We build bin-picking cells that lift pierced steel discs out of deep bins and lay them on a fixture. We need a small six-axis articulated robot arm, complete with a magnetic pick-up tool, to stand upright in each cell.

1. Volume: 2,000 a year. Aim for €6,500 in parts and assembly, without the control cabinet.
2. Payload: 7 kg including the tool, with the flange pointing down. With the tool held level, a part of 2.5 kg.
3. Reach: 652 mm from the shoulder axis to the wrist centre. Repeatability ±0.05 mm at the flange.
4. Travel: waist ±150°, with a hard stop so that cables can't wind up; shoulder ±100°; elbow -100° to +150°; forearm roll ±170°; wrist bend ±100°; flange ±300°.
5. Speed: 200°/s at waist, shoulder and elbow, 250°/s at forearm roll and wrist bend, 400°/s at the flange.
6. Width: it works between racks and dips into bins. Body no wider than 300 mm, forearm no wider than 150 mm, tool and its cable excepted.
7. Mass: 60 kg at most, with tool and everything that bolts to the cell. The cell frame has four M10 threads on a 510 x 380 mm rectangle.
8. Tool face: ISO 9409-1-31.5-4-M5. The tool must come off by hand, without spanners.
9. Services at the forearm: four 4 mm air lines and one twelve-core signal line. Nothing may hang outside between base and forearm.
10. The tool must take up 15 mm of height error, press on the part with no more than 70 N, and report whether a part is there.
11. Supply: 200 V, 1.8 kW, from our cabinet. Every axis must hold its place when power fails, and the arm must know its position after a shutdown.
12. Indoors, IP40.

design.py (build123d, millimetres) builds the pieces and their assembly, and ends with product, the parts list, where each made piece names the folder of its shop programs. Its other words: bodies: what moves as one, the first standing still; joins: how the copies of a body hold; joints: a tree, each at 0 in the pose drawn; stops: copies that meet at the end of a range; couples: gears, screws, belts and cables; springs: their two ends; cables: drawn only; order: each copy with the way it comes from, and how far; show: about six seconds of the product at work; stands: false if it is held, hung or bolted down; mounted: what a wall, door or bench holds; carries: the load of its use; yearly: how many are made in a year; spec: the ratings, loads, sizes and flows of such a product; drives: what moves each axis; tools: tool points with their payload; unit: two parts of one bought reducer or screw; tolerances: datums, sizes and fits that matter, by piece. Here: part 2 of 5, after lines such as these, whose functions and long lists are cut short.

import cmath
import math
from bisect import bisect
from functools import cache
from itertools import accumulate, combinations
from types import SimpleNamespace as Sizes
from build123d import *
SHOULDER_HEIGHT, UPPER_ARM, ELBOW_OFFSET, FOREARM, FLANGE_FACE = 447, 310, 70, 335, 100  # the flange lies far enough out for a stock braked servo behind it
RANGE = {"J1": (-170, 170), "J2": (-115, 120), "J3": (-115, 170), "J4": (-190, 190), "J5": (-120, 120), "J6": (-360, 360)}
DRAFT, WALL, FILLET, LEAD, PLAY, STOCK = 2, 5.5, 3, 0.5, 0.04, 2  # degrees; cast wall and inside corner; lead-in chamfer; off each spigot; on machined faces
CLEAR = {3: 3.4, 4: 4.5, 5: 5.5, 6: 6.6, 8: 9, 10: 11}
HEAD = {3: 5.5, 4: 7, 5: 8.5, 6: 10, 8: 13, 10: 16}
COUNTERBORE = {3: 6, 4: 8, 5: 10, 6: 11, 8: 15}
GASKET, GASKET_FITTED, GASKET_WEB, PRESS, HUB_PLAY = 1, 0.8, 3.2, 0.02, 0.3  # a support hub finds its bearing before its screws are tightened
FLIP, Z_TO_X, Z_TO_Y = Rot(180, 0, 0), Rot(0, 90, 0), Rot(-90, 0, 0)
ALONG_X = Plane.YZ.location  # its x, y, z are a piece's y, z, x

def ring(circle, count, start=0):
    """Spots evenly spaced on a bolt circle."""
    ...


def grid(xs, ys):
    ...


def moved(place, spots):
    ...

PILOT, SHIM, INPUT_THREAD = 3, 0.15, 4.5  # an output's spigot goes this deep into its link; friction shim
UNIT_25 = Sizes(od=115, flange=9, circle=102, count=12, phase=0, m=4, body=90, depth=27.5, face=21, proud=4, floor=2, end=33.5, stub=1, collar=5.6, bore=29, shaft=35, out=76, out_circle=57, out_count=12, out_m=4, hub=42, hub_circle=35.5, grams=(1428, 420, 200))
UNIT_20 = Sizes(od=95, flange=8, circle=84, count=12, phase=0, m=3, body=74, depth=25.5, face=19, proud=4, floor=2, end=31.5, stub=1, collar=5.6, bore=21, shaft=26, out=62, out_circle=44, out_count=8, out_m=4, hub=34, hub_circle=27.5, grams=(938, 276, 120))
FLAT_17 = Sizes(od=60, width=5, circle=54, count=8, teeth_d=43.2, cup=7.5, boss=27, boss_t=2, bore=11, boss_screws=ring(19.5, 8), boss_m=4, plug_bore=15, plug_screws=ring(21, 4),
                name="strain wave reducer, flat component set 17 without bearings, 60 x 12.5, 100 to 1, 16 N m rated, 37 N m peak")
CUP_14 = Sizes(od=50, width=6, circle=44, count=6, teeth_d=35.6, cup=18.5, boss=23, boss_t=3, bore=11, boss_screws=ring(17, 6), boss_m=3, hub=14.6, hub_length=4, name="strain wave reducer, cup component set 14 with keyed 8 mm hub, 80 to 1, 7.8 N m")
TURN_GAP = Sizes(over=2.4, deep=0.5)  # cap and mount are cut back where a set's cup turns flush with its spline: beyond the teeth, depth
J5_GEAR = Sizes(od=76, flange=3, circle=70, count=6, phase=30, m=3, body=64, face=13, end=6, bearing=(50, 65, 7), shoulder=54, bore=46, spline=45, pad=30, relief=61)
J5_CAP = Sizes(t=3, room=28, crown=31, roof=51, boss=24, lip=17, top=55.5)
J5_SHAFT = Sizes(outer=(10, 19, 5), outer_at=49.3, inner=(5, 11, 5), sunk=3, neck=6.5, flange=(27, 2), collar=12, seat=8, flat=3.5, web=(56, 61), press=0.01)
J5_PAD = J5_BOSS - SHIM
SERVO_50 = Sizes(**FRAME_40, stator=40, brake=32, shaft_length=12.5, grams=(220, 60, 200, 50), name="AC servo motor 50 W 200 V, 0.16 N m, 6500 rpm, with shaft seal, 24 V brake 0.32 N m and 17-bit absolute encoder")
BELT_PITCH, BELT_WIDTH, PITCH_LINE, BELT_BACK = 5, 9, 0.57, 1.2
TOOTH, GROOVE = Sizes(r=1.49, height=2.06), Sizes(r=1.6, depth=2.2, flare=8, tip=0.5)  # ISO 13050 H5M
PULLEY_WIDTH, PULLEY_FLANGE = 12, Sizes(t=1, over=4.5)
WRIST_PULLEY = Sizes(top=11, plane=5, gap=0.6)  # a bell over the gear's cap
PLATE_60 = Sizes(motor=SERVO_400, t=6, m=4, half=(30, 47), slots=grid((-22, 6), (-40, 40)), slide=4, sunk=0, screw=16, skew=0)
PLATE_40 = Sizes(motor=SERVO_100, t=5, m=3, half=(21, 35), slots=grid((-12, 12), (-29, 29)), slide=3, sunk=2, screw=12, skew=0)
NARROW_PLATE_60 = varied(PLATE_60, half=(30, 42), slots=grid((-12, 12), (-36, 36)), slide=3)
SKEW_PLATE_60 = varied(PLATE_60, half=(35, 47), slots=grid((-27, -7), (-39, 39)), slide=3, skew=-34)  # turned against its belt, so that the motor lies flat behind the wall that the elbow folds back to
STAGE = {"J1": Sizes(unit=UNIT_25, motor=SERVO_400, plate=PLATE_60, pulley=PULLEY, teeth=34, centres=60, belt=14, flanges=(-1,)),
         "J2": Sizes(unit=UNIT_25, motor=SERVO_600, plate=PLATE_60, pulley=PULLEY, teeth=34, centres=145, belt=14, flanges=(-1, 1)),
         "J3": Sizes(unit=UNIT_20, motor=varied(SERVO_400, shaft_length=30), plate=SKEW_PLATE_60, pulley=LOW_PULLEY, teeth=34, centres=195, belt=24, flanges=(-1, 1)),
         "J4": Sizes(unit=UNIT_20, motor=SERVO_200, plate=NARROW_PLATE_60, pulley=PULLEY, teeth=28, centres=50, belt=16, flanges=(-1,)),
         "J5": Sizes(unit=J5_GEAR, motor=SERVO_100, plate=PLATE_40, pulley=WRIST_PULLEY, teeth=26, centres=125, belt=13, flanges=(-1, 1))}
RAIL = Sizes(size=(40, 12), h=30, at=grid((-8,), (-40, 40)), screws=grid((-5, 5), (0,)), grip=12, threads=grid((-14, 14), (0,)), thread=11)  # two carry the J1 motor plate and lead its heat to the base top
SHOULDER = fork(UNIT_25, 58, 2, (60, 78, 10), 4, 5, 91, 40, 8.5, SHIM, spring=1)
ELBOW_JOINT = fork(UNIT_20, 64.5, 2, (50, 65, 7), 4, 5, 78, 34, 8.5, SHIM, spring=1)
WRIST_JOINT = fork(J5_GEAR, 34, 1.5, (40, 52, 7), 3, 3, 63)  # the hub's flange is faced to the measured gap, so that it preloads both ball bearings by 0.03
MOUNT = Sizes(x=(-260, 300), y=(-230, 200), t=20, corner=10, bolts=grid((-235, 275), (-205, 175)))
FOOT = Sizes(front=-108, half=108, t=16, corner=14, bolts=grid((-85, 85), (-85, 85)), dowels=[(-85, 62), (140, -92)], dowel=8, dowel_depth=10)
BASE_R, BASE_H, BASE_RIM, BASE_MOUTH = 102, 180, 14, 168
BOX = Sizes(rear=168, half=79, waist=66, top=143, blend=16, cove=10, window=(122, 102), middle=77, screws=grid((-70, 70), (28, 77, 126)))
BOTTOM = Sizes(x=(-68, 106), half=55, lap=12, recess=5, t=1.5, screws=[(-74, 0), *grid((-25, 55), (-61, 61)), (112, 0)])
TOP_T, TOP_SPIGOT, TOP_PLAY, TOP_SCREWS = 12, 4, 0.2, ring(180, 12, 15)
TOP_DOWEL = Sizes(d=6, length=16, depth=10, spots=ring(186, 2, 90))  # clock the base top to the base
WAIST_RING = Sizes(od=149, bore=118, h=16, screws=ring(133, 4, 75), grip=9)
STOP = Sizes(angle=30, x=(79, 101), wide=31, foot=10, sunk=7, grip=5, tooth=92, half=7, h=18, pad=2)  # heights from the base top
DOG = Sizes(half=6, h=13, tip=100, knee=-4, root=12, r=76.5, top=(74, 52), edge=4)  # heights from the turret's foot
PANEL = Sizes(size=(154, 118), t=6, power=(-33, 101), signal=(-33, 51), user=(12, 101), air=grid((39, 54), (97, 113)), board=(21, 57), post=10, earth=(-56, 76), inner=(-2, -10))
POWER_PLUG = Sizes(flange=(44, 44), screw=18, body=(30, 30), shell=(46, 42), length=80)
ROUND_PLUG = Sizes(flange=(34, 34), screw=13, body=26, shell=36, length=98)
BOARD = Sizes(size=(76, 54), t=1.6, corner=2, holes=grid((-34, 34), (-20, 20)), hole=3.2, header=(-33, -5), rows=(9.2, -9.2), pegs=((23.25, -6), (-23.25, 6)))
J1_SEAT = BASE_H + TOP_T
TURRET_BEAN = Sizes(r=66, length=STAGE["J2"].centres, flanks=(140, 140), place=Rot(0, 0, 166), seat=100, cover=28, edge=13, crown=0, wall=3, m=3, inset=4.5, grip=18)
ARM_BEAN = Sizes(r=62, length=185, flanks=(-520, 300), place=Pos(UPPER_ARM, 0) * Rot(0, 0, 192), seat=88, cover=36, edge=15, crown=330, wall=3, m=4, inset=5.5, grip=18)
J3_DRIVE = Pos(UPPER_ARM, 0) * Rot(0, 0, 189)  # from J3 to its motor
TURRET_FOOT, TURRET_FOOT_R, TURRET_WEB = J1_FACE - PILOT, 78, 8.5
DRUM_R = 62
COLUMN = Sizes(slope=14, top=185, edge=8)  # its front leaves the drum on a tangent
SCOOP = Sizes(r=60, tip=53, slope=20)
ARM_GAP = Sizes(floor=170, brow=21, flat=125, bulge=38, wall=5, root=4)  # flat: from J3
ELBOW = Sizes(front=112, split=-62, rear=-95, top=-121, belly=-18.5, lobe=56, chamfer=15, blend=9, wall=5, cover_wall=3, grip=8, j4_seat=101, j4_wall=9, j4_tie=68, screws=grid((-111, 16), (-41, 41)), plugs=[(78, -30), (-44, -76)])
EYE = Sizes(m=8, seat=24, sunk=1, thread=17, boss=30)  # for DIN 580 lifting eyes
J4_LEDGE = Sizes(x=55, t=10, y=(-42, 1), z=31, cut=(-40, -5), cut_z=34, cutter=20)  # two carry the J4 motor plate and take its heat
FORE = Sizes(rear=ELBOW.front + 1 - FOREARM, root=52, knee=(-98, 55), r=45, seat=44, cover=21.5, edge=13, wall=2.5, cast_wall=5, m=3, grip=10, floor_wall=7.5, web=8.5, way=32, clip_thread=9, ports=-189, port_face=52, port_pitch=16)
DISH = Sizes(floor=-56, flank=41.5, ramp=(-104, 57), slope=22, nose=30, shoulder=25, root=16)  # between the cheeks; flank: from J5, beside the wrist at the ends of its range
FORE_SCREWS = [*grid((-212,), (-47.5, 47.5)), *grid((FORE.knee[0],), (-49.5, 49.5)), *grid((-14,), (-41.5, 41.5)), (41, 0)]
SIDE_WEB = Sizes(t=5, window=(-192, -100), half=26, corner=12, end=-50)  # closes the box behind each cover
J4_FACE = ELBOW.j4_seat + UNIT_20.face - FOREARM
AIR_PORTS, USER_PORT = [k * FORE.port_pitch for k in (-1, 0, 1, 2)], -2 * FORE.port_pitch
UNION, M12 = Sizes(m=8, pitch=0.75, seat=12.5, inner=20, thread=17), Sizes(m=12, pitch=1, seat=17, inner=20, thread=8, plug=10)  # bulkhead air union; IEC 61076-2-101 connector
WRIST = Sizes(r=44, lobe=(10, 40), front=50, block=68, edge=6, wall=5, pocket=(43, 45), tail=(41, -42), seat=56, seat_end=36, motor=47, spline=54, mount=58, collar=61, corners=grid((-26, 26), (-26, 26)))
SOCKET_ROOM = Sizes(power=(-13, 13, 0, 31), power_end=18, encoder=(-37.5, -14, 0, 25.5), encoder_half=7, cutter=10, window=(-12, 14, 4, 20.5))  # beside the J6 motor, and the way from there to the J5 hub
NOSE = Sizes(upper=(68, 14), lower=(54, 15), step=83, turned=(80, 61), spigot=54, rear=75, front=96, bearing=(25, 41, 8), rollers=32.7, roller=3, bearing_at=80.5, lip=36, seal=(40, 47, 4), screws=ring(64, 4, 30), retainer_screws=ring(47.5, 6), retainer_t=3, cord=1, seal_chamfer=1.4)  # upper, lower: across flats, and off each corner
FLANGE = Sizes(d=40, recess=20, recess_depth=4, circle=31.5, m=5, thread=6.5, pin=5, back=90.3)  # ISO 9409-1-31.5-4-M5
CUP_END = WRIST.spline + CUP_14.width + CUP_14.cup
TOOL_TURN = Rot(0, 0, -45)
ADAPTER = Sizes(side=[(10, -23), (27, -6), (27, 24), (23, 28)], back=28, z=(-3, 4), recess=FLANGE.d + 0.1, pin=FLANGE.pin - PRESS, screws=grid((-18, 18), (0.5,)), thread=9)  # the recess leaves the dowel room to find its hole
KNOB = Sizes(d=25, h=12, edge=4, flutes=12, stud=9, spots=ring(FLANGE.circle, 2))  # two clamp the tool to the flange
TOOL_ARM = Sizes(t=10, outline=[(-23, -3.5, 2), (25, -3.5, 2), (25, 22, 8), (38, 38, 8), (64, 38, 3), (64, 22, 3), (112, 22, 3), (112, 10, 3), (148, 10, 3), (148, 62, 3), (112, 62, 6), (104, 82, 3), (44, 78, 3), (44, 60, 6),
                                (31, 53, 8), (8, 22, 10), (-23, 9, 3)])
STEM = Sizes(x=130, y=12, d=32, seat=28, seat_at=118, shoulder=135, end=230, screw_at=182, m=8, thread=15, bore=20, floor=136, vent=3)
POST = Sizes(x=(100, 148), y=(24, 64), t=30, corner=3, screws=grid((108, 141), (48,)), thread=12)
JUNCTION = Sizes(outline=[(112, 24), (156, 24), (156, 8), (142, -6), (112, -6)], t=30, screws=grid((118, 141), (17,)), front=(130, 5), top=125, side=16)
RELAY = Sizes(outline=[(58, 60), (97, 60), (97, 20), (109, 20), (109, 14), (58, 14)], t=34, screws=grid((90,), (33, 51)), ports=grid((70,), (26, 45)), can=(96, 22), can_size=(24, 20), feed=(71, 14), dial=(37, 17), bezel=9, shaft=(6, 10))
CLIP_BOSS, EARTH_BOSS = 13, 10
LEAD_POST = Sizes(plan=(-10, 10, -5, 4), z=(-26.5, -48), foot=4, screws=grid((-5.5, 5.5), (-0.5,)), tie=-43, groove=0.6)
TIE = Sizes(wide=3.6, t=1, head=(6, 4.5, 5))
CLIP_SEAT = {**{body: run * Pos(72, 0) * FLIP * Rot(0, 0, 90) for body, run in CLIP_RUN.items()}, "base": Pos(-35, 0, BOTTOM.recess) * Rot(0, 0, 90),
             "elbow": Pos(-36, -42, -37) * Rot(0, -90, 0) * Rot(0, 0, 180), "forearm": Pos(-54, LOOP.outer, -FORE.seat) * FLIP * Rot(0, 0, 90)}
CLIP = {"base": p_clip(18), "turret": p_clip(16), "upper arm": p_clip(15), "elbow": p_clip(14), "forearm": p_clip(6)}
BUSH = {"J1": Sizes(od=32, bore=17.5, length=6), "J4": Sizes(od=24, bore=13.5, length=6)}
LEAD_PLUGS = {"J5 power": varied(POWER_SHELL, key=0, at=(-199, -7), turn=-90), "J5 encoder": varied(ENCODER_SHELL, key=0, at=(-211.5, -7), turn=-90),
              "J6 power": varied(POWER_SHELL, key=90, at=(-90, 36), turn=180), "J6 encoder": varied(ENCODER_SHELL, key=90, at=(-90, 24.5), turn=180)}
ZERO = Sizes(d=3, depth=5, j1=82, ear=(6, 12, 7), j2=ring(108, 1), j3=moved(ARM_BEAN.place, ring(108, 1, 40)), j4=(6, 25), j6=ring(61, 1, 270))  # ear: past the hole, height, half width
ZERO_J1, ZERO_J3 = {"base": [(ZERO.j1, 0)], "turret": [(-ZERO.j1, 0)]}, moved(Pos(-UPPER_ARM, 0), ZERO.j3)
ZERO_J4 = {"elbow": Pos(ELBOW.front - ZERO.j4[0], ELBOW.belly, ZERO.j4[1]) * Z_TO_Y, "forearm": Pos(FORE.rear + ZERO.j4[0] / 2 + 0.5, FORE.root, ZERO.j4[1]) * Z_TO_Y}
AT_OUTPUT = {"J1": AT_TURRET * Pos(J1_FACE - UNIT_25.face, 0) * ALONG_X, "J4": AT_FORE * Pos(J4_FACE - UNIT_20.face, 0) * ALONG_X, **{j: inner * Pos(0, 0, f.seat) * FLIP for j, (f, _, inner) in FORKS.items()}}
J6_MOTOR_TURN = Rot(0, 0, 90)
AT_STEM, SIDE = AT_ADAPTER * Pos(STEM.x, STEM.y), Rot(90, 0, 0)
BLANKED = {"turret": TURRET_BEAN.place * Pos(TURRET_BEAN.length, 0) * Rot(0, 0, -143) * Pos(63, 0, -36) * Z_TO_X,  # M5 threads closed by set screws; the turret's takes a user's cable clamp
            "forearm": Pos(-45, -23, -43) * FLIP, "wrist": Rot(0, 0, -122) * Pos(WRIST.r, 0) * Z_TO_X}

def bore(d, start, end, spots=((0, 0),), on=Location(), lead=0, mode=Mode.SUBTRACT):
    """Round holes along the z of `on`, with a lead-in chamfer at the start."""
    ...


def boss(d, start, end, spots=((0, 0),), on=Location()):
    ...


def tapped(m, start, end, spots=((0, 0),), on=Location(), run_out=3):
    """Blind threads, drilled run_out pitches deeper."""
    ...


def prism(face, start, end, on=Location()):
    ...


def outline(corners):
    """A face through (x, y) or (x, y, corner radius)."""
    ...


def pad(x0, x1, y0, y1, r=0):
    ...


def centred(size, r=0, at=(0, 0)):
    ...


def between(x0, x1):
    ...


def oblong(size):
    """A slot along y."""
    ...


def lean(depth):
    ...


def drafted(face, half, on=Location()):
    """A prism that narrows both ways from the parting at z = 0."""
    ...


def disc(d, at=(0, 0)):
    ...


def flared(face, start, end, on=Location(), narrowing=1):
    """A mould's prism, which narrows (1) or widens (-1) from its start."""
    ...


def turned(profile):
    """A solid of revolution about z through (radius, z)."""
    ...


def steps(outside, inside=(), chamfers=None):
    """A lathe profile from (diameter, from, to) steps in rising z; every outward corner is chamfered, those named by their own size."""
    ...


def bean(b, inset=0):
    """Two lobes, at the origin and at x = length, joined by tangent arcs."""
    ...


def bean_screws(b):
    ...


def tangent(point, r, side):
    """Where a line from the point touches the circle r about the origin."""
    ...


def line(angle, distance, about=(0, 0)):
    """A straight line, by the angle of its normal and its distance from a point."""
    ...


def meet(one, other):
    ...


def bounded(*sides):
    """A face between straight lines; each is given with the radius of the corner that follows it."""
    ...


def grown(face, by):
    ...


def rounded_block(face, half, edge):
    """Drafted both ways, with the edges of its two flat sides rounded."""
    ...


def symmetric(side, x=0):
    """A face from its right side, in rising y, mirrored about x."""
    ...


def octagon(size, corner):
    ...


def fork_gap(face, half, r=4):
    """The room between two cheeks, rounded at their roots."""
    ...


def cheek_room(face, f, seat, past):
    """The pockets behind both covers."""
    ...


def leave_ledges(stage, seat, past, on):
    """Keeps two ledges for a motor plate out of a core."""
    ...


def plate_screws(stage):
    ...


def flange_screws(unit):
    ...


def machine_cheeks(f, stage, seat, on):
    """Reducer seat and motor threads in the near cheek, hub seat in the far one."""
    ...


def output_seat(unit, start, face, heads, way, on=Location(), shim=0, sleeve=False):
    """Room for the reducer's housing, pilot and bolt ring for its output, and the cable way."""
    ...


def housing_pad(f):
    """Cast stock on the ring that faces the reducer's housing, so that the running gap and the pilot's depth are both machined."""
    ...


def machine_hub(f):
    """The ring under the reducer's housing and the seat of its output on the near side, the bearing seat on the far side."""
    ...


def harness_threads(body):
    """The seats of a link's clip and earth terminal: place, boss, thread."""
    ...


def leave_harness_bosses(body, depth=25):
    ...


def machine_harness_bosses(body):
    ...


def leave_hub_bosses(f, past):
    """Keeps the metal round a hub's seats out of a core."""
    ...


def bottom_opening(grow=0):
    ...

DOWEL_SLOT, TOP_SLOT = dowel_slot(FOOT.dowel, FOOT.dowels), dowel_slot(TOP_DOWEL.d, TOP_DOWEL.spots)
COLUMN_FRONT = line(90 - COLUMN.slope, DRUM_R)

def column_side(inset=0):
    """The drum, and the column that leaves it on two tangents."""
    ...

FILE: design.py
def arm_gap(grow=0):
    """Between the cheeks: the floor under the elbow, the flat that it folds back to, and the bulge round the motor."""
    g, back, motor = ARM_GAP, 270 + RANGE["J3"][0], moved(J3_DRIVE, [(STAGE["J3"].centres, 0)])[0]
    face = bounded((line(0, g.floor - 25), 0), (line(45, 0, (g.floor, g.brow)), 10), (line(0, g.floor), 20), (line(back, g.flat, (UPPER_ARM, 0)), 13), (line(back + 90, g.bulge, motor), 30), (line(270, DRUM_R + 0.5), 0),
                   (line(0, 40), 0), (line(270, 150), 0), (line(0, UPPER_ARM + 120), 0), (line(90, 150), 0))
    return fork_gap(grown(face, grow), ELBOW_JOINT.cheek + grow, g.root + grow / 2)


def scoop(grow=0):
    """Starts as a point on the column's front, and widens to its top."""
    bottom = Pos(*meet(COLUMN_FRONT, line(0, SCOOP.tip))) * Rot(0, 0, -SCOOP.slope)
    return Solid.make_cylinder(SCOOP.r + grow, 175, Plane((-20, SCOOP.r, 0), z_dir=(1, 0, 0), x_dir=(0, 1, 0))).moved(bottom)


@cache
def arm_skin():
    b = ARM_BEAN
    with BuildPart() as skin:
        add(rounded_block(column_side(), SHOULDER.half, COLUMN.edge))
        add(housing_pad(SHOULDER))
        add(drafted(bean(b, -lean(b.seat)), b.seat + STOCK, b.place))
    return skin.part


@cache
def arm_room(past=8):
    b = ARM_BEAN
    with BuildPart() as room:
        add(rounded_block(column_side(WALL), SHOULDER.half - WALL, FILLET))
        add(prism(bean(b, WALL + 0.5), -b.seat, b.seat, b.place) & between(0, ARM_GAP.floor + 20))
        add(scoop(WALL), mode=Mode.SUBTRACT)
        add(arm_gap(ARM_GAP.wall), mode=Mode.SUBTRACT)
        add([pocket.moved(b.place) for pocket in cheek_room(bean(b, WALL), ELBOW_JOINT, b.seat, past)])
        for side in (1, -1):
            bore(2 * b.inset + 1, side * (b.seat - 16), side * (b.seat + past + 1), bean_screws(b), b.place)
            boss(ELBOW_JOINT.pilot - 2 * STOCK, side * (ELBOW_JOINT.cheek - past), side * b.seat, on=b.place)
        leave_ledges(STAGE["J3"], b.seat, past, J3_DRIVE)
        leave_hub_bosses(SHOULDER, past)
        leave_harness_bosses("upper arm")
    return room.part


def make_upper_arm():
    b = ARM_BEAN
    with BuildPart() as arm:
        add(arm_skin())
        add(arm_gap(), mode=Mode.SUBTRACT)
        add(scoop(), mode=Mode.SUBTRACT)
        add(arm_room(), mode=Mode.SUBTRACT)
        add(prism(centred((900, 900)), -b.seat, b.seat), mode=Mode.INTERSECT)
        machine_cheeks(ELBOW_JOINT, STAGE["J3"], b.seat, J3_DRIVE)
        for side in (1, -1):
            tapped(b.m, side * b.seat, side * (b.seat - 10), bean_screws(b), b.place)
        machine_hub(SHOULDER)
        machine_harness_bosses("upper arm")
        bore(ZERO.d, -SHOULDER.half, WALL + 2 - SHOULDER.half, ZERO.j2)
        bore(ZERO.d, -b.seat, -ELBOW_JOINT.half, ZERO.j3)
    return arm.part


# ---- Elbow housing and its rear cover
@cache
def elbow_skin(wall=0):
    """Housing and cover as one body, running on past the front face; with a wall, the room inside."""
    e, half = ELBOW, ELBOW_JOINT.half - wall
    chin, heel = (e.front - 8, e.belly), (e.rear, 2)
    a, c = tangent(chin, e.lobe, 1), tangent(heel, e.lobe, -1)
    under = Vector(a).normalized() + Vector(c).normalized()
    keel = tuple(under * (2 * e.lobe / under.length ** 2))[:2]
    side = outline([(e.front + 60, e.top, 26), (e.front + 60, e.belly, 26), (*chin, 20), (*keel, e.lobe), (*heel, 30), (e.rear, e.top + 32, 30), (e.rear + 32, e.top, 30)])
    side = Face(side.outer_wire().offset_2d(lean(half) - wall))
    with BuildPart() as skin:
        extrude(side, amount=half, dir=(0, 0, 1), taper=DRAFT)
        chamfer(skin.faces().sort_by(Axis.Z)[-1].edges(), e.chamfer - 0.6 * wall)
        fillet([edge for edge in skin.edges() if edge.bounding_box().size.Z < 0.01 and edge.center().Z > 1], e.blend - 0.6 * wall)
        mirror(about=Plane.XY)
    return skin.part


@cache
def elbow_room(past=8):
    e, ledge = ELBOW, J4_LEDGE
    with BuildPart() as room:
        add(elbow_skin(e.wall))
        add(between(e.split - past, e.front - e.wall), mode=Mode.INTERSECT)
        bore(UNIT_20.od + 2 * e.wall, e.j4_seat - e.j4_wall, e.front, [(-ELBOW_OFFSET, 0)], ALONG_X)
        add(prism(centred((400, e.j4_tie)), e.j4_seat - e.j4_wall, e.front, ALONG_X), mode=Mode.SUBTRACT)
        bore(14, e.split - past - 1, e.split + 16, e.screws, ALONG_X)
        for side in (1, -1):
            bore(EYE.boss, side * (ELBOW_JOINT.half + 1 - EYE.thread), side * ELBOW_JOINT.half, e.plugs)
            add(prism(pad(*ledge.y, side * ledge.z, side * ELBOW_JOINT.half, FILLET), ledge.x - STOCK, ledge.x + ledge.t, ALONG_X), mode=Mode.SUBTRACT)
        leave_hub_bosses(ELBOW_JOINT, past)
        for (seat, d, m), way in zip(harness_threads("elbow"), (1, -1)):  # each boss runs out to the wall
            add(prism(pad(-way * d / 2, way * 13, -d / 2, d / 2, d / 2 - 1), -3 * m, STOCK, seat), mode=Mode.SUBTRACT)
        boss(UNIT_20.body - 2 * STOCK, e.j4_seat - 10, e.front + past, [(-ELBOW_OFFSET, 0)], ALONG_X)
        boss(UNIT_20.od - 2 * STOCK, e.j4_seat + STOCK, e.front + past, [(-ELBOW_OFFSET, 0)], ALONG_X)
    return room.part


def make_elbow_housing():
    e, half, unit, ledge, j4 = ELBOW, ELBOW_JOINT.half, UNIT_20, J4_LEDGE, Pos(0, -ELBOW_OFFSET) * ALONG_X
    with BuildPart() as elbow:
        add(elbow_skin())
        add(between(e.split, e.front), mode=Mode.INTERSECT)
        add(housing_pad(ELBOW_JOINT))
        add(elbow_room(), mode=Mode.SUBTRACT)
        machine_hub(ELBOW_JOINT)
        bore(unit.od + 1, e.front, e.j4_seat, on=j4)
        bore(unit.body, e.j4_seat, e.j4_seat - e.j4_wall - 1, on=j4, lead=LEAD)
        bore(unit.m, e.j4_seat, e.j4_seat - e.j4_wall - 1, ring(unit.circle, unit.count), j4)
        with BuildSketch(Plane.YZ.offset(ledge.x)):
            with Locations(*grid((sum(ledge.cut) / 2,), (-ledge.cut_z, ledge.cut_z))):
                SlotCenterToCenter(ledge.cut[1] - ledge.cut[0], ledge.cutter)
        extrude(amount=-STOCK - 1, mode=Mode.SUBTRACT)
        bore(STAGE["J4"].plate.m, ledge.x, ledge.x + ledge.t + 1, plate_screws(STAGE["J4"]), j4)
        tapped(4, e.split, e.split + 10, e.screws, ALONG_X)
        machine_harness_bosses("elbow")
        for side in (1, -1):  # threads for lifting eyes, closed by screws
            bore(EYE.seat, side * half, side * (half - EYE.sunk), e.plugs)
            bore(EYE.m, side * half, side * (half - EYE.thread), e.plugs)
        bore(ZERO.d, -half, ZERO.depth - half, ZERO_J3)
        bore(ZERO.d, 3, -ZERO.depth, on=ZERO_J4["elbow"])
    return elbow.part


def elbow_shell(wall):
    """The cover's outside, or the room in it; its flat sides draw in toward the rear."""
    e, half = ELBOW, ELBOW_JOINT.half - wall - 0.2
    with BuildPart() as shell:
        add(elbow_skin(wall))
        add(flared(centred((400, 2 * half)), e.split, e.rear - 5, ALONG_X), mode=Mode.INTERSECT)
    return shell.part


def make_elbow_cover():
    e = ELBOW
    with BuildPart() as cover:
        add(elbow_shell(0))
        with BuildPart(mode=Mode.SUBTRACT):
            add(elbow_shell(e.cover_wall))
            add([flared(disc(COUNTERBORE[4] + 5, spot), e.rear - 5, e.split + 1, ALONG_X) for spot in e.screws], mode=Mode.SUBTRACT)
        add(between(e.rear - 5, e.split - GASKET_FITTED), mode=Mode.INTERSECT)
        boss(7, e.split - 1, e.split, e.screws, ALONG_X)
        bore(CLEAR[4], e.split, e.rear, e.screws, ALONG_X)
        add([flared(disc(COUNTERBORE[4], spot), e.split - e.grip, e.rear - 5, ALONG_X, -1) for spot in e.screws], mode=Mode.SUBTRACT)
    return cover.part


# ---- Forearm
def fore_outline(inset=0, rear=FORE.rear):
    """Side view of forearm and covers."""
    f, r = FORE, FORE.r - inset
    knee = (f.knee[0], f.knee[1] - inset)
    root = f.root - inset + (rear - f.rear) * (f.knee[1] - f.root) / (f.knee[0] - f.rear)
    touch = tangent(knee, r, -1)
    with BuildSketch() as sketch:
        with BuildLine():
            Polyline(touch, knee, (rear, root), (rear, -root), (knee[0], -knee[1]), (touch[0], -touch[1]))
            ThreePointArc((touch[0], -touch[1]), (r, 0), touch)
        make_face()
        fillet(sketch.vertices().group_by(Axis.X)[1], 200 - inset)
    face = sketch.face()
    return face if face.normal_at().Z > 0 else -face


def fore_gap(grow=0):
    """Between the cheeks: a dish round the wrist, which runs out in a ramp above and below."""
    g, (x, y) = DISH, DISH.ramp
    flank, ramp = RANGE["J5"][1] + 90, 90 - g.slope
    face = bounded((line(180, -g.floor), g.nose), (line(flank, g.flank), g.shoulder), (line(ramp, 0, (x, y)), 0), (line(180, 150), 0), (line(90, 130), 0), (line(0, 90), 0),
                   (line(270, 130), 0), (line(180, 150), 0), (line(-ramp, 0, (x, -y)), g.shoulder), (line(-flank, g.flank), g.nose))
    return fork_gap(grown(face, grow), WRIST_JOINT.cheek + grow, g.root + grow)


@cache
def fore_skin():
    return drafted(fore_outline(-lean(FORE.seat), FORE.rear - STOCK - lean(FORE.seat)), FORE.seat + STOCK)


@cache
def fore_room(past=8):
    f, web = FORE, SIDE_WEB
    with BuildPart() as room:
        add(prism(fore_outline(f.cast_wall - 0.5, f.rear + f.cast_wall + 1), -f.seat - past, f.seat + past))
        add(fore_gap(f.floor_wall), mode=Mode.SUBTRACT)
        bore(UNIT_20.body + 12, f.rear, J4_FACE + f.web + STOCK, on=ALONG_X)
        add(prism(pad(f.rear, f.ports + 11, -f.root - 5, -f.port_face + 8, 3), -f.seat - past, f.seat + past), mode=Mode.SUBTRACT)
        add(prism(pad(f.rear, J4_FACE + f.web + STOCK, -f.root, 0), -web.half, web.half), mode=Mode.SUBTRACT)
        for side in (1, -1):
            bore(9, side * (f.seat - 13), side * (f.seat + past + 1), FORE_SCREWS)
            with BuildPart(mode=Mode.SUBTRACT):
                add(prism(pad(f.rear, web.end, -f.root - 10, f.root + 10), side * (f.seat - web.t), side * (f.seat + STOCK)))
                add(prism(pad(*web.window, -web.half, web.half, web.corner), 0, side * (f.seat + past)), mode=Mode.SUBTRACT)
        bore(CLIP_BOSS, STOCK, -5, on=harness_threads("forearm")[0][0])
        leave_ledges(STAGE["J5"], f.seat, past, Rot(0, 0, 180))
        for side in (1, -1):
            boss(WRIST_JOINT.pilot - 2 * STOCK, side * (WRIST_JOINT.cheek - past), side * f.seat)
    return room.part


PLATE_SEAT = centred((2 * PLATE_40.half[0] + PLATE_40.slide + 3, 2 * PLATE_40.half[1] + 2), 5.5, (-STAGE["J5"].centres, 0))


def make_forearm():
    f = FORE
    with BuildPart() as arm:
        add(fore_skin())
        add(fore_gap(), mode=Mode.SUBTRACT)
        add(fore_room(), mode=Mode.SUBTRACT)
        add(prism(pad(f.rear, 100, -100, 100), -f.seat, f.seat), mode=Mode.INTERSECT)
        machine_cheeks(WRIST_JOINT, STAGE["J5"], f.seat, Rot(0, 0, 180))
        for side in (1, -1):
            tapped(f.m, side * f.seat, side * (f.seat - 7), FORE_SCREWS)
        bore(5, 1, -9, on=BLANKED["forearm"])
        bore(ZERO.d, 3, -ZERO.depth, on=ZERO_J4["forearm"])
        add(prism(PLATE_SEAT, f.seat - PLATE_40.sunk, f.seat), mode=Mode.SUBTRACT)
        (clip, _, clip_m), (earth, _, earth_m) = harness_threads("forearm")
        tapped(clip_m, 0, -f.clip_thread, on=clip, run_out=2)
        bore(earth_m, 0, WRIST_JOINT.half - f.seat, on=earth)
        tapped(3, -f.seat, SIDE_WEB.t + 1 - f.seat, [c.at for c in LEAD_PLUGS.values()])
        output_seat(UNIT_20, f.rear, J4_FACE, J4_FACE + f.web, f.way, ALONG_X, sleeve=True)
        for fitting, spots in ((UNION, AIR_PORTS), (M12, [USER_PORT])):
            bore(fitting.seat, -f.port_face - 5, -f.port_face, [(f.ports, -z) for z in spots], Z_TO_Y)
            bore(fitting.m, -f.port_face, -f.port_face + 9, [(f.ports, -z) for z in spots], Z_TO_Y)
    return arm.part


# ---- Side covers and gaskets: z = 0 on the casting's face
def dome(face, height, edge, crown=0):
    with BuildPart() as cap:
        extrude(face, amount=height + bool(crown), dir=(0, 0, 1), taper=DRAFT)
        if crown:
            add(Solid.make_cylinder(crown, 600, Plane((-200, 0, height - crown), z_dir=(1, 0, 0), x_dir=(0, 0, -1))), mode=Mode.INTERSECT)
        fillet(cap.faces().sort_by(Axis.Z)[-1].edges() if not crown else [e for e in cap.edges() if e.bounding_box().min.Z > 1], edge)
    return cap.part


def notches(face, spots, d):
    """Slots from the screws out through the nearest edge."""
    rim, reach = face.outer_wire(), 14
    ways = [rim.closest_points(Vertex(x, y, 0))[0] - Vector(x, y) for x, y in spots]
    slot = oblong((d, d + reach)).moved(Pos(reach / 2, 0) * Rot(0, 0, 90))
    return [slot.moved(Pos(*spot) * Rot(0, 0, math.degrees(math.atan2(way.Y, way.X)))) for spot, way in zip(spots, ways)]


def side_cover(plan, outside, inside, spots, m, grip):
    """A moulded shell with its screws in notches; a foot round each screw stops the gasket's squeeze."""
    with BuildPart() as cover:
        add(outside)
        with BuildPart(mode=Mode.SUBTRACT):
            add(inside)
            add([flared(face, -1, 40, narrowing=-1) for face in notches(plan, spots, COUNTERBORE[m] + 3)], mode=Mode.SUBTRACT)
        split(bisect_by=Plane.XY.offset(GASKET_FITTED), keep=Keep.TOP)
        boss(CLEAR[m] + 2.2, 0, 1, spots)
        bore(CLEAR[m] + 0.2, 0, GASKET_FITTED, spots)  # wide, for the scatter of shrinkage
        add([flared(disc(CLEAR[m] + 0.2, spot), GASKET_FITTED, grip + 1, narrowing=-1) for spot in spots], mode=Mode.SUBTRACT)
        add([flared(face, grip, 40, narrowing=-1) for face in notches(plan, spots, COUNTERBORE[m])], mode=Mode.SUBTRACT)
    return cover.part


@cache
def bean_cover(joint):
    b = TURRET_BEAN if joint == "J2" else ARM_BEAN
    return side_cover(bean(b), dome(bean(b), b.cover, b.edge, b.crown), dome(bean(b, b.wall), b.cover - b.wall, b.edge - b.wall, b.crown and b.crown - b.wall), bean_screws(b), b.m, b.grip)


def make_turret_cover():
    return bean_cover("J2")


def make_arm_belt_cover():
    return bean_cover("J3")


def make_arm_cable_cover():
    with BuildPart() as cover:
        add(mirror(bean_cover("J3"), about=Plane.XZ, mode=Mode.PRIVATE))
    return cover.part


@cache
def make_forearm_cover():
    f, shells = FORE, []
    for wall in (0, f.wall):
        with BuildPart() as shell:
            add(dome(fore_outline(wall, f.rear - 30), f.cover - wall, f.edge - wall))
            add(flared(pad(f.rear + wall, 100, -100, 100), 0, 40), mode=Mode.INTERSECT)
            if wall:
                fillet([edge for edge in shell.faces().sort_by(Axis.X)[0].edges() if edge.center().Z > 1], wall / 2)
        shells.append(shell.part)
    return side_cover(fore_outline(), *shells, FORE_SCREWS, f.m, f.grip)


def gasket(outside, inside, spots, m):
    """It passes inside each of the cover's feet."""
    foot = CLEAR[m] + 2.6
    with BuildPart() as sheet:
        add(prism(outside, 0, GASKET))
        with BuildPart(mode=Mode.SUBTRACT):
            add(prism(inside, 0, GASKET))
            add([prism(face, 0, GASKET) for face in notches(outside, spots, foot + 2 * GASKET_WEB)], mode=Mode.SUBTRACT)
        add([prism(face, 0, GASKET) for face in notches(outside, spots, foot)], mode=Mode.SUBTRACT)
    return sheet.part


@cache
def make_turret_gasket():
    return gasket(bean(TURRET_BEAN), bean(TURRET_BEAN, 4), bean_screws(TURRET_BEAN), TURRET_BEAN.m)


@cache
def make_arm_gasket():
    return gasket(bean(ARM_BEAN), bean(ARM_BEAN, 4), bean_screws(ARM_BEAN), ARM_BEAN.m)


@cache
def make_forearm_gasket():
    return gasket(fore_outline(), fore_outline(3.5, FORE.rear + 5), FORE_SCREWS, FORE.m)


def lines_and_arcs(face):
    sides = [[Vector(p.X, p.Y) for p in (edge.vertices()[0], edge @ 0.5, edge.vertices()[1])] for edge in face.edges()]
    return Face(Wire([Edge.make_line(a, b) if (m - a).get_angle(b - m) < 3 else Edge.make_three_point_arc(a, m, b) for a, m, b in sides]))


def make_elbow_gasket():
    rim = [(elbow_skin(wall) & between(ELBOW.split, 0)).faces().filter_by(Axis.X).sort_by(Axis.X)[0].moved(Pos(0, 0, -ELBOW.split) * ALONG_X.inverse()) for wall in (0, ELBOW.wall)]
    return gasket(*map(lines_and_arcs, rim), ELBOW.screws, 4)


# ---- Wrist body
def wrist_drum(inset=0):
    """A little fuller behind, for the motor's encoder."""
    r, (back, lobe) = WRIST.r - inset, WRIST.lobe
    normal = Vector(-1, 0).rotate(Axis.Z, -math.degrees(math.acos((WRIST.r - lobe) / back)))
    front, rear = normal * r, normal * (lobe - inset) - Vector(back, 0)
    with BuildSketch() as sketch:
        with BuildLine():
            for side in (1, -1):
                Line((front.X, side * front.Y), (rear.X, side * rear.Y))
            ThreePointArc((front.X, -front.Y), (r, 0), (front.X, front.Y))
            ThreePointArc((rear.X, rear.Y), (inset - lobe - back, 0), (rear.X, -rear.Y))
        make_face()
    return sketch.face()


@cache
def wrist_skin():
    """The drum and the block that carries J6, running on past its face."""
    w = WRIST
    with BuildSketch() as side:
        add(wrist_drum())
        Rectangle(w.front + 20, w.block, align=(Align.MIN, Align.CENTER))
        fillet(side.vertices().filter_by_position(Axis.X, 1, w.front - 1), 9)
    return rounded_block(side.face(), WRIST_JOINT.half, w.edge)


POWER_ROOM, LEAD_WINDOW = pad(*SOCKET_ROOM.power, SOCKET_ROOM.cutter / 2 + 0.5), pad(*SOCKET_ROOM.window, 6)
BEARING_FLOOR = WRIST_JOINT.half - J5_GEAR.bearing[2]  # on both sides; the floor inside each outer ring lies 0.5 deeper


@cache
def wrist_room(past=8):
    w, half = WRIST, WRIST.pocket[0] / 2
    with BuildPart() as room:
        boss(w.tail[0], w.tail[1], 0, on=Z_TO_X)
        fillet(room.edges().sort_by(Axis.X)[0], 4)
        add(rounded_block(wrist_drum(w.wall), half, FILLET))
        add(prism(centred(w.pocket, 6), 0, w.front, Z_TO_X))
        add(prism(pad(*SOCKET_ROOM.encoder, 4), -SOCKET_ROOM.encoder_half, SOCKET_ROOM.encoder_half))
        boss(w.seat - 2 * STOCK, w.seat_end + STOCK, w.front + past, on=Z_TO_X)
        add(prism(LEAD_WINDOW, -WRIST_JOINT.half - past, 0))
    return room.part


def make_wrist_body():
    w, f, g = WRIST, WRIST_JOINT, J5_GEAR
    with BuildPart() as body:
        add(wrist_skin())
        add(between(-100, w.front), mode=Mode.INTERSECT)
        for side, seat, relief in ((1, g.bearing[1] - PRESS, g.relief), (-1, f.bearing[1], f.shoulder)):
            bore(seat, side * f.half, side * BEARING_FLOOR, lead=LEAD)
            bore(relief, side * f.half, side * (BEARING_FLOOR - 0.5))
        boss(g.pad, 0, J5_PAD)
        add(wrist_room(), mode=Mode.SUBTRACT)
        bore(J5_SHAFT.inner[1] - J5_SHAFT.press, J5_PAD, J5_PAD - J5_SHAFT.sunk)
        bore(J5_SHAFT.inner[1] - 2, J5_PAD, J5_PAD - J5_SHAFT.sunk - 1)
        bore(FLAT_17.boss_m, J5_PAD, 0, FLAT_17.boss_screws)
        bore(3, -f.half, 0, LEAD_POST.screws)
        add(prism(POWER_ROOM, SOCKET_ROOM.power_end, w.front, Z_TO_X), mode=Mode.SUBTRACT)
        bore(w.seat, w.front, w.seat_end, on=Z_TO_X, lead=LEAD)
        tapped(4, w.front, w.front - 10, w.corners, Z_TO_X)
        bore(5, 4, -9, on=BLANKED["wrist"])
    return body.part


def make_lead_post():
    p = LEAD_POST
    x0, x1, y0, y1 = p.plan
    with BuildPart() as post:
        add(prism(pad(*p.plan, 4), *p.z))
        with BuildPart(mode=Mode.SUBTRACT):
            add(prism(centred((40, 40)), p.tie + 0.2, p.tie - TIE.wide - 0.2))
            add(prism(pad(x0 + p.groove, x1 - p.groove, y0 + p.groove, y1, 4), *p.z), mode=Mode.SUBTRACT)
        bore(CLEAR[3], *p.z, p.screws)
        bore(COUNTERBORE[3], p.z[0] - p.foot, p.z[1], p.screws)
    return post.part


# ---- Small made pieces of the base
MOUNT_PLAN = pad(*MOUNT.x, *MOUNT.y, MOUNT.corner)


def make_mounting_plate():
    with BuildPart() as plate:
        add(prism(MOUNT_PLAN, -MOUNT.t, 0))
        bore(10, 0, -MOUNT.t, FOOT.bolts)
        bore(FOOT.dowel - PRESS, 0, -MOUNT.t, FOOT.dowels)
        bore(CLEAR[10], 0, -MOUNT.t, MOUNT.bolts)
    return plate.part


BASE_TOP_PROFILE = steps([(BASE_MOUTH - TOP_PLAY, BASE_H - TOP_SPIGOT, BASE_H), (2 * BASE_R, BASE_H, J1_SEAT)], [(UNIT_25.body, BASE_H - TOP_SPIGOT, J1_SEAT)])


RAIL_SCREWS = [spot for x, y in RAIL.at for spot in moved(Pos(STAGE["J1"].centres + x, y), RAIL.screws)]
DOWEL_ROOM = BASE_H + TOP_DOWEL.length - TOP_DOWEL.depth + 1
STOP_SCREWS, PLAIN_SCREWS = moved(Rot(0, 0, -STOP.angle), TOP_SCREWS[:2]), TOP_SCREWS[2:]
STOP_POCKET = pad(STOP.x[0] - 0.1, BASE_R + 8, -STOP.wide - 0.05, STOP.wide + 0.05, 5.5).moved(Rot(0, 0, STOP.angle))


def make_base_top():
    under = BASE_H - TOP_SPIGOT
    with BuildPart() as top:
        add(turned(BASE_TOP_PROFILE))
        bore(CLEAR[5], J1_SEAT, under, TOP_SCREWS)
        bore(COUNTERBORE[5], J1_SEAT, J1_SEAT - 6, PLAIN_SCREWS)
        tapped(UNIT_25.m, J1_SEAT, J1_SEAT - 9, ring(UNIT_25.circle, UNIT_25.count))
        add(prism(STOP_POCKET, J1_SEAT - STOP.sunk, J1_SEAT), mode=Mode.SUBTRACT)
        bore(ZERO.d, J1_SEAT, J1_SEAT - ZERO.depth, ZERO_J1["base"])
        bore(TOP_DOWEL.d + PLAY, BASE_H, DOWEL_ROOM, TOP_DOWEL.spots[:1])
        add(prism(TOP_SLOT, BASE_H, DOWEL_ROOM), mode=Mode.SUBTRACT)
        tapped(4, under, under + 10, RAIL_SCREWS)
    return top.part


def make_motor_rail():
    with BuildPart() as rail:
        add(prism(centred(RAIL.size, 5), 0, RAIL.h))
        bore(CLEAR[4], 0, RAIL.h, RAIL.screws)
        bore(COUNTERBORE[4], 0, RAIL.h - RAIL.grip, RAIL.screws)
        tapped(PLATE_60.m, 0, RAIL.thread, RAIL.threads)
    return rail.part


def mirrored(half):
    return outline([*[(x, -y, r) for x, y, r in half[::-1]], *half])


WAIST_RING_PROFILE = steps([(WAIST_RING.od, -WAIST_RING.h, 0)], [(WAIST_RING.bore, -WAIST_RING.h, 0)])


def make_waist_ring():
    w = WAIST_RING
    with BuildPart() as band:
        add(turned(WAIST_RING_PROFILE))
        bore(CLEAR[4], 0, -w.h, w.screws)
        bore(COUNTERBORE[4], -w.h, -w.grip, w.screws)
    return band.part


def stop_plan():
    inner, outer = STOP.x
    return mirrored([(outer, STOP.half + 6, 20), (outer - 5, STOP.wide, 3), (inner, STOP.wide, 6)])


def stop_tooth():
    return pad(STOP.tooth, STOP.x[1], -STOP.half, STOP.half)


def make_stop_block():
    with BuildPart() as block:
        add(prism(stop_plan(), -STOP.sunk, STOP.foot - STOP.sunk))
        add(prism(stop_tooth(), 0, STOP.h))
        bore(CLEAR[5], -STOP.sunk, STOP.foot, STOP_SCREWS)
        bore(COUNTERBORE[5], STOP.grip - STOP.sunk, STOP.foot, STOP_SCREWS)
    return block.part


def make_stop_pad():
    with BuildPart() as rubber:
        add(prism(pad(STOP.tooth, STOP.x[1], -DOG.h / 2, DOG.h / 2), 0, STOP.pad))
    return rubber.part


def make_bottom_cover():
    with BuildPart() as cover:
        add(prism(bottom_opening(BOTTOM.lap - 0.5), 0, BOTTOM.t))
        bore(CLEAR[4], 0, BOTTOM.t, BOTTOM.screws)
        bore(CLEAR[5], 0, BOTTOM.t, moved(CLIP_SEAT["base"], [(CLIP["base"].eye, 0)]))
    return cover.part


def socket_screws(plug, at):
    return moved(Pos(*at), grid((-plug.screw, plug.screw), (-plug.screw, plug.screw)))


SOCKET_SCREWS = [*socket_screws(POWER_PLUG, PANEL.power), *socket_screws(ROUND_PLUG, PANEL.signal), *socket_screws(ROUND_PLUG, PANEL.user)]
BOARD_POSTS = moved(Pos(*PANEL.board), BOARD.holes)


def make_connector_panel():
    with BuildPart() as panel:
        add(prism(centred(PANEL.size, 4, (0, BOX.middle)), 0, PANEL.t))
        add(prism(centred([side + 1 for side in POWER_PLUG.body], 4, PANEL.power), 0, PANEL.t), mode=Mode.SUBTRACT)
        bore(ROUND_PLUG.body + 1, 0, PANEL.t, [PANEL.signal, PANEL.user])
        bore(CLEAR[4], 0, PANEL.t, BOX.screws)
        bore(3, 0, PANEL.t, SOCKET_SCREWS + BOARD_POSTS)
        bore(UNION.m, 0, PANEL.t, PANEL.air)
        bore(4, 0, PANEL.t, [PANEL.earth])
    return panel.part


def make_battery_board():
    with BuildPart() as board:
        add(prism(centred(BOARD.size, BOARD.corner), 0, BOARD.t))
        bore(BOARD.hole, 0, BOARD.t, BOARD.holes)
        bore(2.65, 0, BOARD.t, [(x, y + row) for x, y in BOARD.pegs for row in BOARD.rows])  # for the pegs of two AA cell holders
    return board.part


# ---- Made pieces of the drives
def sleeve_profile(unit, way, web, bush):
    """Lines the spinning bore of a hollow reducer; bonded into the link that the output carries. Its bore is lined with PTFE."""
    end, step, lip = -unit.end - 18, unit.face + unit.stub + 1, unit.face + web
    return steps([(unit.bore - 1.2, end, step), (way - PLAY, step, lip), (way + 4, lip, lip + 2)], [(unit.bore - 3.5, end, lip + 2 - bush.length), (bush.od, lip + 2 - bush.length, lip + 2)])


J1_SLEEVE_PROFILE, J4_SLEEVE_PROFILE = sleeve_profile(UNIT_25, SHOULDER.way, TURRET_WEB, BUSH["J1"]), sleeve_profile(UNIT_20, FORE.way, FORE.web, BUSH["J4"])
AT_BUSH = {j: AT_OUTPUT[j] * Pos(0, 0, max(z for _, z in profile)) for j, profile in (("J1", J1_SLEEVE_PROFILE), ("J4", J4_SLEEVE_PROFILE))}


def make_j1_sleeve():
    return turned(J1_SLEEVE_PROFILE)


def make_j4_sleeve():
    return turned(J4_SLEEVE_PROFILE)


def hub_profile(f):
    (d, _, width), shoulder, pilot_end = f.bearing, f.floor - f.half, f.floor - f.cheek - 0.5
    return steps([(f.hub_circle + HEAD[f.hub_m] + 2, -f.hub_t, 0), (f.pilot - HUB_PLAY, 0, pilot_end), (d + 3.6, pilot_end, shoulder), (d + PRESS, shoulder, shoulder + width)], [(d - 8, -f.hub_t, shoulder + width)])


def support_hub(f):
    with BuildPart() as hub:
        add(turned(hub_profile(f)))
        bore(CLEAR[f.hub_m], -f.hub_t, 0, ring(f.hub_circle, 6, 30))
    return hub.part


def make_j2_support_hub():
    return support_hub(SHOULDER)


def make_j3_support_hub():
    return support_hub(ELBOW_JOINT)


def make_j5_support_hub():
    return support_hub(WRIST_JOINT)


def tip_radius(teeth):
    return round(teeth * BELT_PITCH / (2 * math.pi) - PITCH_LINE, 2)

def groove_flank(teeth, offset=0):
    """Half a groove on the x axis, or a line offset into it: its bottom, both ends of its flared flank, and the middle and end of its rounded tip."""
    g, outer = GROOVE, tip_radius(teeth)
    centre, along = Vector(outer - g.depth + g.r, 0), Vector(1, 0).rotate(Axis.Z, g.flare)
    across = along.rotate(Axis.Z, 90)
    start = centre + across * (g.r + g.tip)
    tip = start + along * (math.sqrt((outer - g.tip) ** 2 - start.cross(along).length ** 2) - start.dot(along))
    ways = (-across, (tip.normalized() - across).normalized(), tip.normalized())
    return [centre - Vector(g.r - offset, 0), centre + across * (g.r - offset), *[tip + way * (g.tip + offset) for way in ways]]


def cut_grooves(teeth, start, end):
    bottom, *upper = groove_flank(teeth)
    lower = [Vector(p.X, -p.Y) for p in upper]
    with BuildSketch() as groove:
        with BuildLine():
            ThreePointArc(lower[0], bottom, upper[0])
            for side in (upper, lower):
                Line(*side[:2])
                ThreePointArc(*side[1:])
            Polyline(upper[-1], upper[-1] * 1.1, lower[-1] * 1.1, lower[-1])
        make_face()
    add([prism(groove.face(), start, end, place) for place in PolarLocations(0, teeth).local_locations], mode=Mode.SUBTRACT)


def pulley_profile(stage):
    unit, p, d = stage.unit, stage.pulley, 2 * tip_radius(stage.teeth)
    flange = [(d + PULLEY_FLANGE.over, -p.recess, p.flange - p.recess)] * bool(p.flange)
    return steps([*flange, (d, p.flange - p.recess, p.top)], [(unit.hub, -p.recess, 0), (unit.bore, 0, p.web), (unit.hub, p.web, p.top)])


def reducer_pulley(stage):
    p = stage.pulley
    with BuildPart() as pulley:
        add(turned(pulley_profile(stage)))
        bore(CLEAR[3], 0, p.web, ring(stage.unit.hub_circle, 6))
        cut_grooves(stage.teeth, p.flange - p.recess, p.top)
    return pulley.part


@cache
def make_size_25_pulley():
    return reducer_pulley(STAGE["J1"])


def make_j3_pulley():
    return reducer_pulley(STAGE["J3"])


def make_j4_pulley():
    return reducer_pulley(STAGE["J4"])


def j5_pulley_profile():
    cap, p, rim = J5_CAP, WRIST_PULLEY, J5_SHAFT.web[1] - WRIST_PULLEY.top
    step, web = cap.roof + p.gap - rim, J5_SHAFT.web[0] - rim
    return steps([(2 * tip_radius(STAGE["J5"].teeth), 0, p.top)], [(cap.crown + 1.5, 0, step), (cap.boss + 1.5, step, web), (J5_SHAFT.seat, web, p.top)])


J5_SET_SCREW = Pos(0, 0, WRIST_PULLEY.top - (J5_SHAFT.web[1] - J5_SHAFT.web[0]) / 2) * Z_TO_X  # in a tooth groove; it bears on the shaft's flat


def make_j5_pulley():
    with BuildPart() as pulley:
        add(turned(j5_pulley_profile()))
        cut_grooves(STAGE["J5"].teeth, 0, WRIST_PULLEY.top)
        bore(3, 0, tip_radius(STAGE["J5"].teeth), on=J5_SET_SCREW)
    return pulley.part


# J5's grease is shut in by the sealed gear and cap bearings, liquid gasket under the cap and thread lock on the screws.
SPLINE_SEAT, CAP_FACE = J5_GEAR.spline - FLAT_17.width, J5_GEAR.spline + J5_CAP.t
SPLINE_SCREWS = ring(FLAT_17.circle, FLAT_17.count)


def j5_housing_profile():
    g, f = J5_GEAR, WRIST_JOINT
    return steps([(g.bearing[0] - PRESS, BEARING_FLOOR, f.half), (g.shoulder, f.half, f.half + 1), (g.body - PRESS, f.half + 1, f.floor), (g.od, f.floor, f.seat), (g.body - 0.4, f.seat, CAP_FACE)],
                 [(g.bore, BEARING_FLOOR, SPLINE_SEAT), (FLAT_17.od, SPLINE_SEAT, CAP_FACE)])


def make_j5_gear_housing():
    with BuildPart() as housing:
        add(turned(j5_housing_profile()))
        bore(CLEAR[J5_GEAR.m], WRIST_JOINT.floor, WRIST_JOINT.seat, flange_screws(J5_GEAR))
        bore(3, SPLINE_SEAT, WRIST_JOINT.half, SPLINE_SCREWS)
    return housing.part


def j5_cap_profile():
    c, (_, od, width), at = J5_CAP, J5_SHAFT.outer, J5_SHAFT.outer_at
    lip = at + width + 0.1  # the shaft floats by this much between cap and wrist
    return steps([(FLAT_17.od - PRESS, J5_GEAR.spline, CAP_FACE), (c.crown, CAP_FACE, c.roof), (c.boss, c.roof, c.top)], [(FLAT_17.teeth_d + TURN_GAP.over, J5_GEAR.spline, J5_GEAR.spline + TURN_GAP.deep), (c.room, J5_GEAR.spline + TURN_GAP.deep, at), (od, at, lip), (c.lip, lip, c.top)])


def make_j5_gear_cap():
    with BuildPart() as cap:
        add(turned(j5_cap_profile()))
        bore(CLEAR[3], J5_GEAR.spline, CAP_FACE, SPLINE_SCREWS)
    return cap.part


def j5_shaft_profile():
    s, plug, tip = J5_SHAFT, J5_GEAR.spline, J5_PAD - J5_SHAFT.sunk
    neck, flange = tip + s.inner[2], plug + s.flange[1]
    return steps([(s.inner[0] - s.press, tip, neck), (s.neck, neck, SPLINE_SEAT), (FLAT_17.plug_bore - PRESS, SPLINE_SEAT, plug), (s.flange[0], plug, flange), (s.collar, flange, s.outer_at),
                  (s.outer[0] + s.press, s.outer_at, s.web[0]), (s.seat - PRESS, *s.web)])


def make_j5_input_shaft():
    s = J5_SHAFT
    with BuildPart() as shaft:
        add(turned(j5_shaft_profile()))
        bore(CLEAR[3], J5_GEAR.spline, J5_GEAR.spline + s.flange[1], FLAT_17.plug_screws)
        add(prism(pad(s.flat, s.seat, -s.seat, s.seat), *s.web), mode=Mode.SUBTRACT)
    return shaft.part


def motor_holes(motor):
    return ring(motor.circle, motor.holes, 45)


def motor_plate(plate, shape):
    """Centres the motor; its slots let it slide to tighten the belt."""
    with BuildPart() as piece:
        add(prism(shape, 0, plate.t))
        bore(plate.motor.spigot, 0, plate.t, lead=LEAD)
        bore(plate.motor.m, 0, plate.t, motor_holes(plate.motor))
        with BuildSketch():
            with Locations(*plate.slots):
                SlotCenterToCenter(plate.slide, CLEAR[plate.m] + 0.2, rotation=-plate.skew)
        extrude(amount=plate.t, mode=Mode.SUBTRACT)
    return piece.part


@cache
def make_large_motor_plate():
    x, y = PLATE_60.half
    return motor_plate(PLATE_60, mirrored([(x, 27, 4), (14, y, 4), (-x, y, 4)]))


def make_j3_motor_plate():
    """Its corners are cut back for the cover's screw bosses."""
    (x, y), front = SKEW_PLATE_60.half, PLATE_60.half[0]
    return motor_plate(SKEW_PLATE_60, mirrored([(front, 29.5, 4), (12, 33, 6), (2, y, 4), (-x, y, 6)]))


def make_j4_motor_plate():
    x, y = NARROW_PLATE_60.half
    return motor_plate(NARROW_PLATE_60, mirrored([(x, 29, 4), (20, y, 4), (-x, y, 4)]))


def make_j5_motor_plate():
    return motor_plate(PLATE_40, centred([2 * half for half in PLATE_40.half], 4))


# ---- J6
# Its grease is shut in by the lip seal, the O-ring, the motor's shaft seal and liquid gasket under the motor.
MOUNT_PROFILE = steps([(WRIST.seat - PLAY, WRIST.motor, WRIST.front), (WRIST.block + 24, WRIST.front, WRIST.mount), (NOSE.spigot - PLAY, WRIST.mount, WRIST.collar)],
                      [(SERVO_50.spigot, WRIST.motor, WRIST.spline - TURN_GAP.deep), (CUP_14.teeth_d + TURN_GAP.over, WRIST.spline - TURN_GAP.deep, WRIST.spline), (CUP_14.od, WRIST.spline, WRIST.collar)])
J6_MOTOR_SCREWS = moved(J6_MOTOR_TURN, motor_holes(SERVO_50))


def make_j6_mount():
    w = WRIST
    with BuildPart() as mount:
        add(turned(MOUNT_PROFILE))
        add(prism(centred((w.block, w.block), 6), w.motor, w.collar), mode=Mode.INTERSECT)
        bore(SERVO_50.m, w.motor, w.spline, J6_MOTOR_SCREWS)
        bore(3, w.motor, w.spline, ring(CUP_14.circle, CUP_14.count))
        bore(CLEAR[4], w.front, w.mount, w.corners)
        bore(COUNTERBORE[4], w.mount, w.mount - 4.5, w.corners)
        bore(3, w.mount, w.front, NOSE.screws)
    return mount.part


BEARING_FRONT, SEAL_AT = NOSE.bearing_at + NOSE.bearing[2], NOSE.front - NOSE.seal[2]
NOSE_PROFILE = steps([(NOSE.turned[0], WRIST.mount, NOSE.step), (NOSE.turned[1], NOSE.step, NOSE.front)],
                     [(NOSE.spigot, WRIST.mount, NOSE.rear), (NOSE.bearing[1], NOSE.rear, BEARING_FRONT), (NOSE.lip, BEARING_FRONT, FLANGE.back - 0.5), (FLANGE.d + 1, FLANGE.back - 0.5, SEAL_AT), (NOSE.seal[1], SEAL_AT, NOSE.front)],
                     {(NOSE.spigot / 2, WRIST.mount): NOSE.seal_chamfer})


NOSE_STEPS, NOSE_HEADS = [(octagon(*NOSE.upper), WRIST.mount, NOSE.step), (octagon(*NOSE.lower), NOSE.step, NOSE.front)], NOSE.step - 7


def make_j6_nose():
    with BuildPart() as nose:
        add([prism(*step) for step in NOSE_STEPS])
        add(turned(NOSE_PROFILE), mode=Mode.INTERSECT)
        bore(CLEAR[3], WRIST.mount, NOSE.step, NOSE.screws)
        bore(COUNTERBORE[3], NOSE.step, NOSE_HEADS, NOSE.screws)
        tapped(3, NOSE.rear, NOSE.rear + 7, NOSE.retainer_screws)
        bore(ZERO.d, NOSE.step, NOSE.step - ZERO.depth, ZERO.j6)
    return nose.part


RETAINER_FACE = NOSE.rear - 0.2  # stands clear of the nose, so that the screws squeeze the split outer ring
RETAINER_PROFILE = steps([(NOSE.spigot - 0.6, RETAINER_FACE - NOSE.retainer_t, RETAINER_FACE), (NOSE.bearing[1] - 0.1, RETAINER_FACE, NOSE.bearing_at)], [(37.4, RETAINER_FACE - NOSE.retainer_t, NOSE.bearing_at)])


def make_bearing_retainer():
    with BuildPart() as retainer:
        add(turned(RETAINER_PROFILE))
        bore(CLEAR[3], RETAINER_FACE - NOSE.retainer_t, RETAINER_FACE, NOSE.retainer_screws)
    return retainer.part


# A diamond-coated shim lies on each side of the ground clamp disc: at 0.5 friction the six screws carry 70 N m, against 47 that the gear bears in an emergency stop.
CUP_SCREWS, DISC = CUP_14.boss_screws, (CUP_END + SHIM, NOSE.bearing_at)


def make_clamp_disc():
    with BuildPart() as clamp:
        add(tube(30, CUP_14.bore + 0.3, *DISC))
        bore(CLEAR[3], *DISC, CUP_SCREWS)
    return clamp.part


JOURNAL_END, RECESS_AT = NOSE.bearing_at + SHIM + PRESS, FLANGE_FACE - FLANGE.recess_depth  # faced to the measured bearing, so that the disc nips the ring and seats
FLANGE_PROFILE = steps([(CUP_14.bore - PLAY, CUP_END - 2.5, JOURNAL_END), (NOSE.bearing[0], JOURNAL_END, BEARING_FRONT), (30, BEARING_FRONT, FLANGE.back), (FLANGE.d - PLAY, FLANGE.back, FLANGE_FACE)],
                       [(0, CUP_END - 2.5, RECESS_AT), (FLANGE.recess, RECESS_AT, FLANGE_FACE)])
FLANGE_SCREWS, FLANGE_PIN = ring(FLANGE.circle, 4, 45), ring(FLANGE.circle, 1)


def make_tool_flange():
    with BuildPart() as flange:
        add(turned(FLANGE_PROFILE))
        tapped(FLANGE.m, FLANGE_FACE, FLANGE_FACE - FLANGE.thread, FLANGE_SCREWS, run_out=1.75)
        bore(FLANGE.pin, FLANGE_FACE, FLANGE_FACE - 6, FLANGE_PIN)
        tapped(3, JOURNAL_END, JOURNAL_END + 8, CUP_SCREWS)
    return flange.part


# ---- Pick-up tool
ADAPTER_PLAN, ADAPTER_PIN = symmetric(ADAPTER.side), moved(TOOL_TURN.inverse(), FLANGE_PIN)
ADAPTER_BACK = Pos(0, ADAPTER.back) * SIDE
ROD_PLACE = ADAPTER_BACK.inverse() * Pos(STEM.x, STEM.y)  # the stem's axis, seen from the tool arm
POST_PLAN = pad(*POST.x, *POST.y, POST.corner)


def make_tool_adapter():
    a = ADAPTER
    with BuildPart() as adapter:
        add(prism(ADAPTER_PLAN, *a.z))
        bore(a.recess, a.z[0], 0, lead=LEAD)
        bore(CLEAR[FLANGE.m], *a.z, KNOB.spots)
        bore(a.pin, *a.z, ADAPTER_PIN)
        tapped(4, 0, a.thread, a.screws, ADAPTER_BACK, run_out=2)
    return adapter.part


def make_tool_arm():
    """A crank that drops from behind the adapter, and the back of the head."""
    with BuildPart() as arm:
        add(prism(outline(TOOL_ARM.outline), -TOOL_ARM.t, 0))
        bore(CLEAR[4], -TOOL_ARM.t, 0, ADAPTER.screws)
        bore(CLEAR[5], -TOOL_ARM.t, 0, POST.screws)
        bore(4, -TOOL_ARM.t, 0, JUNCTION.screws + RELAY.screws)
    return arm.part
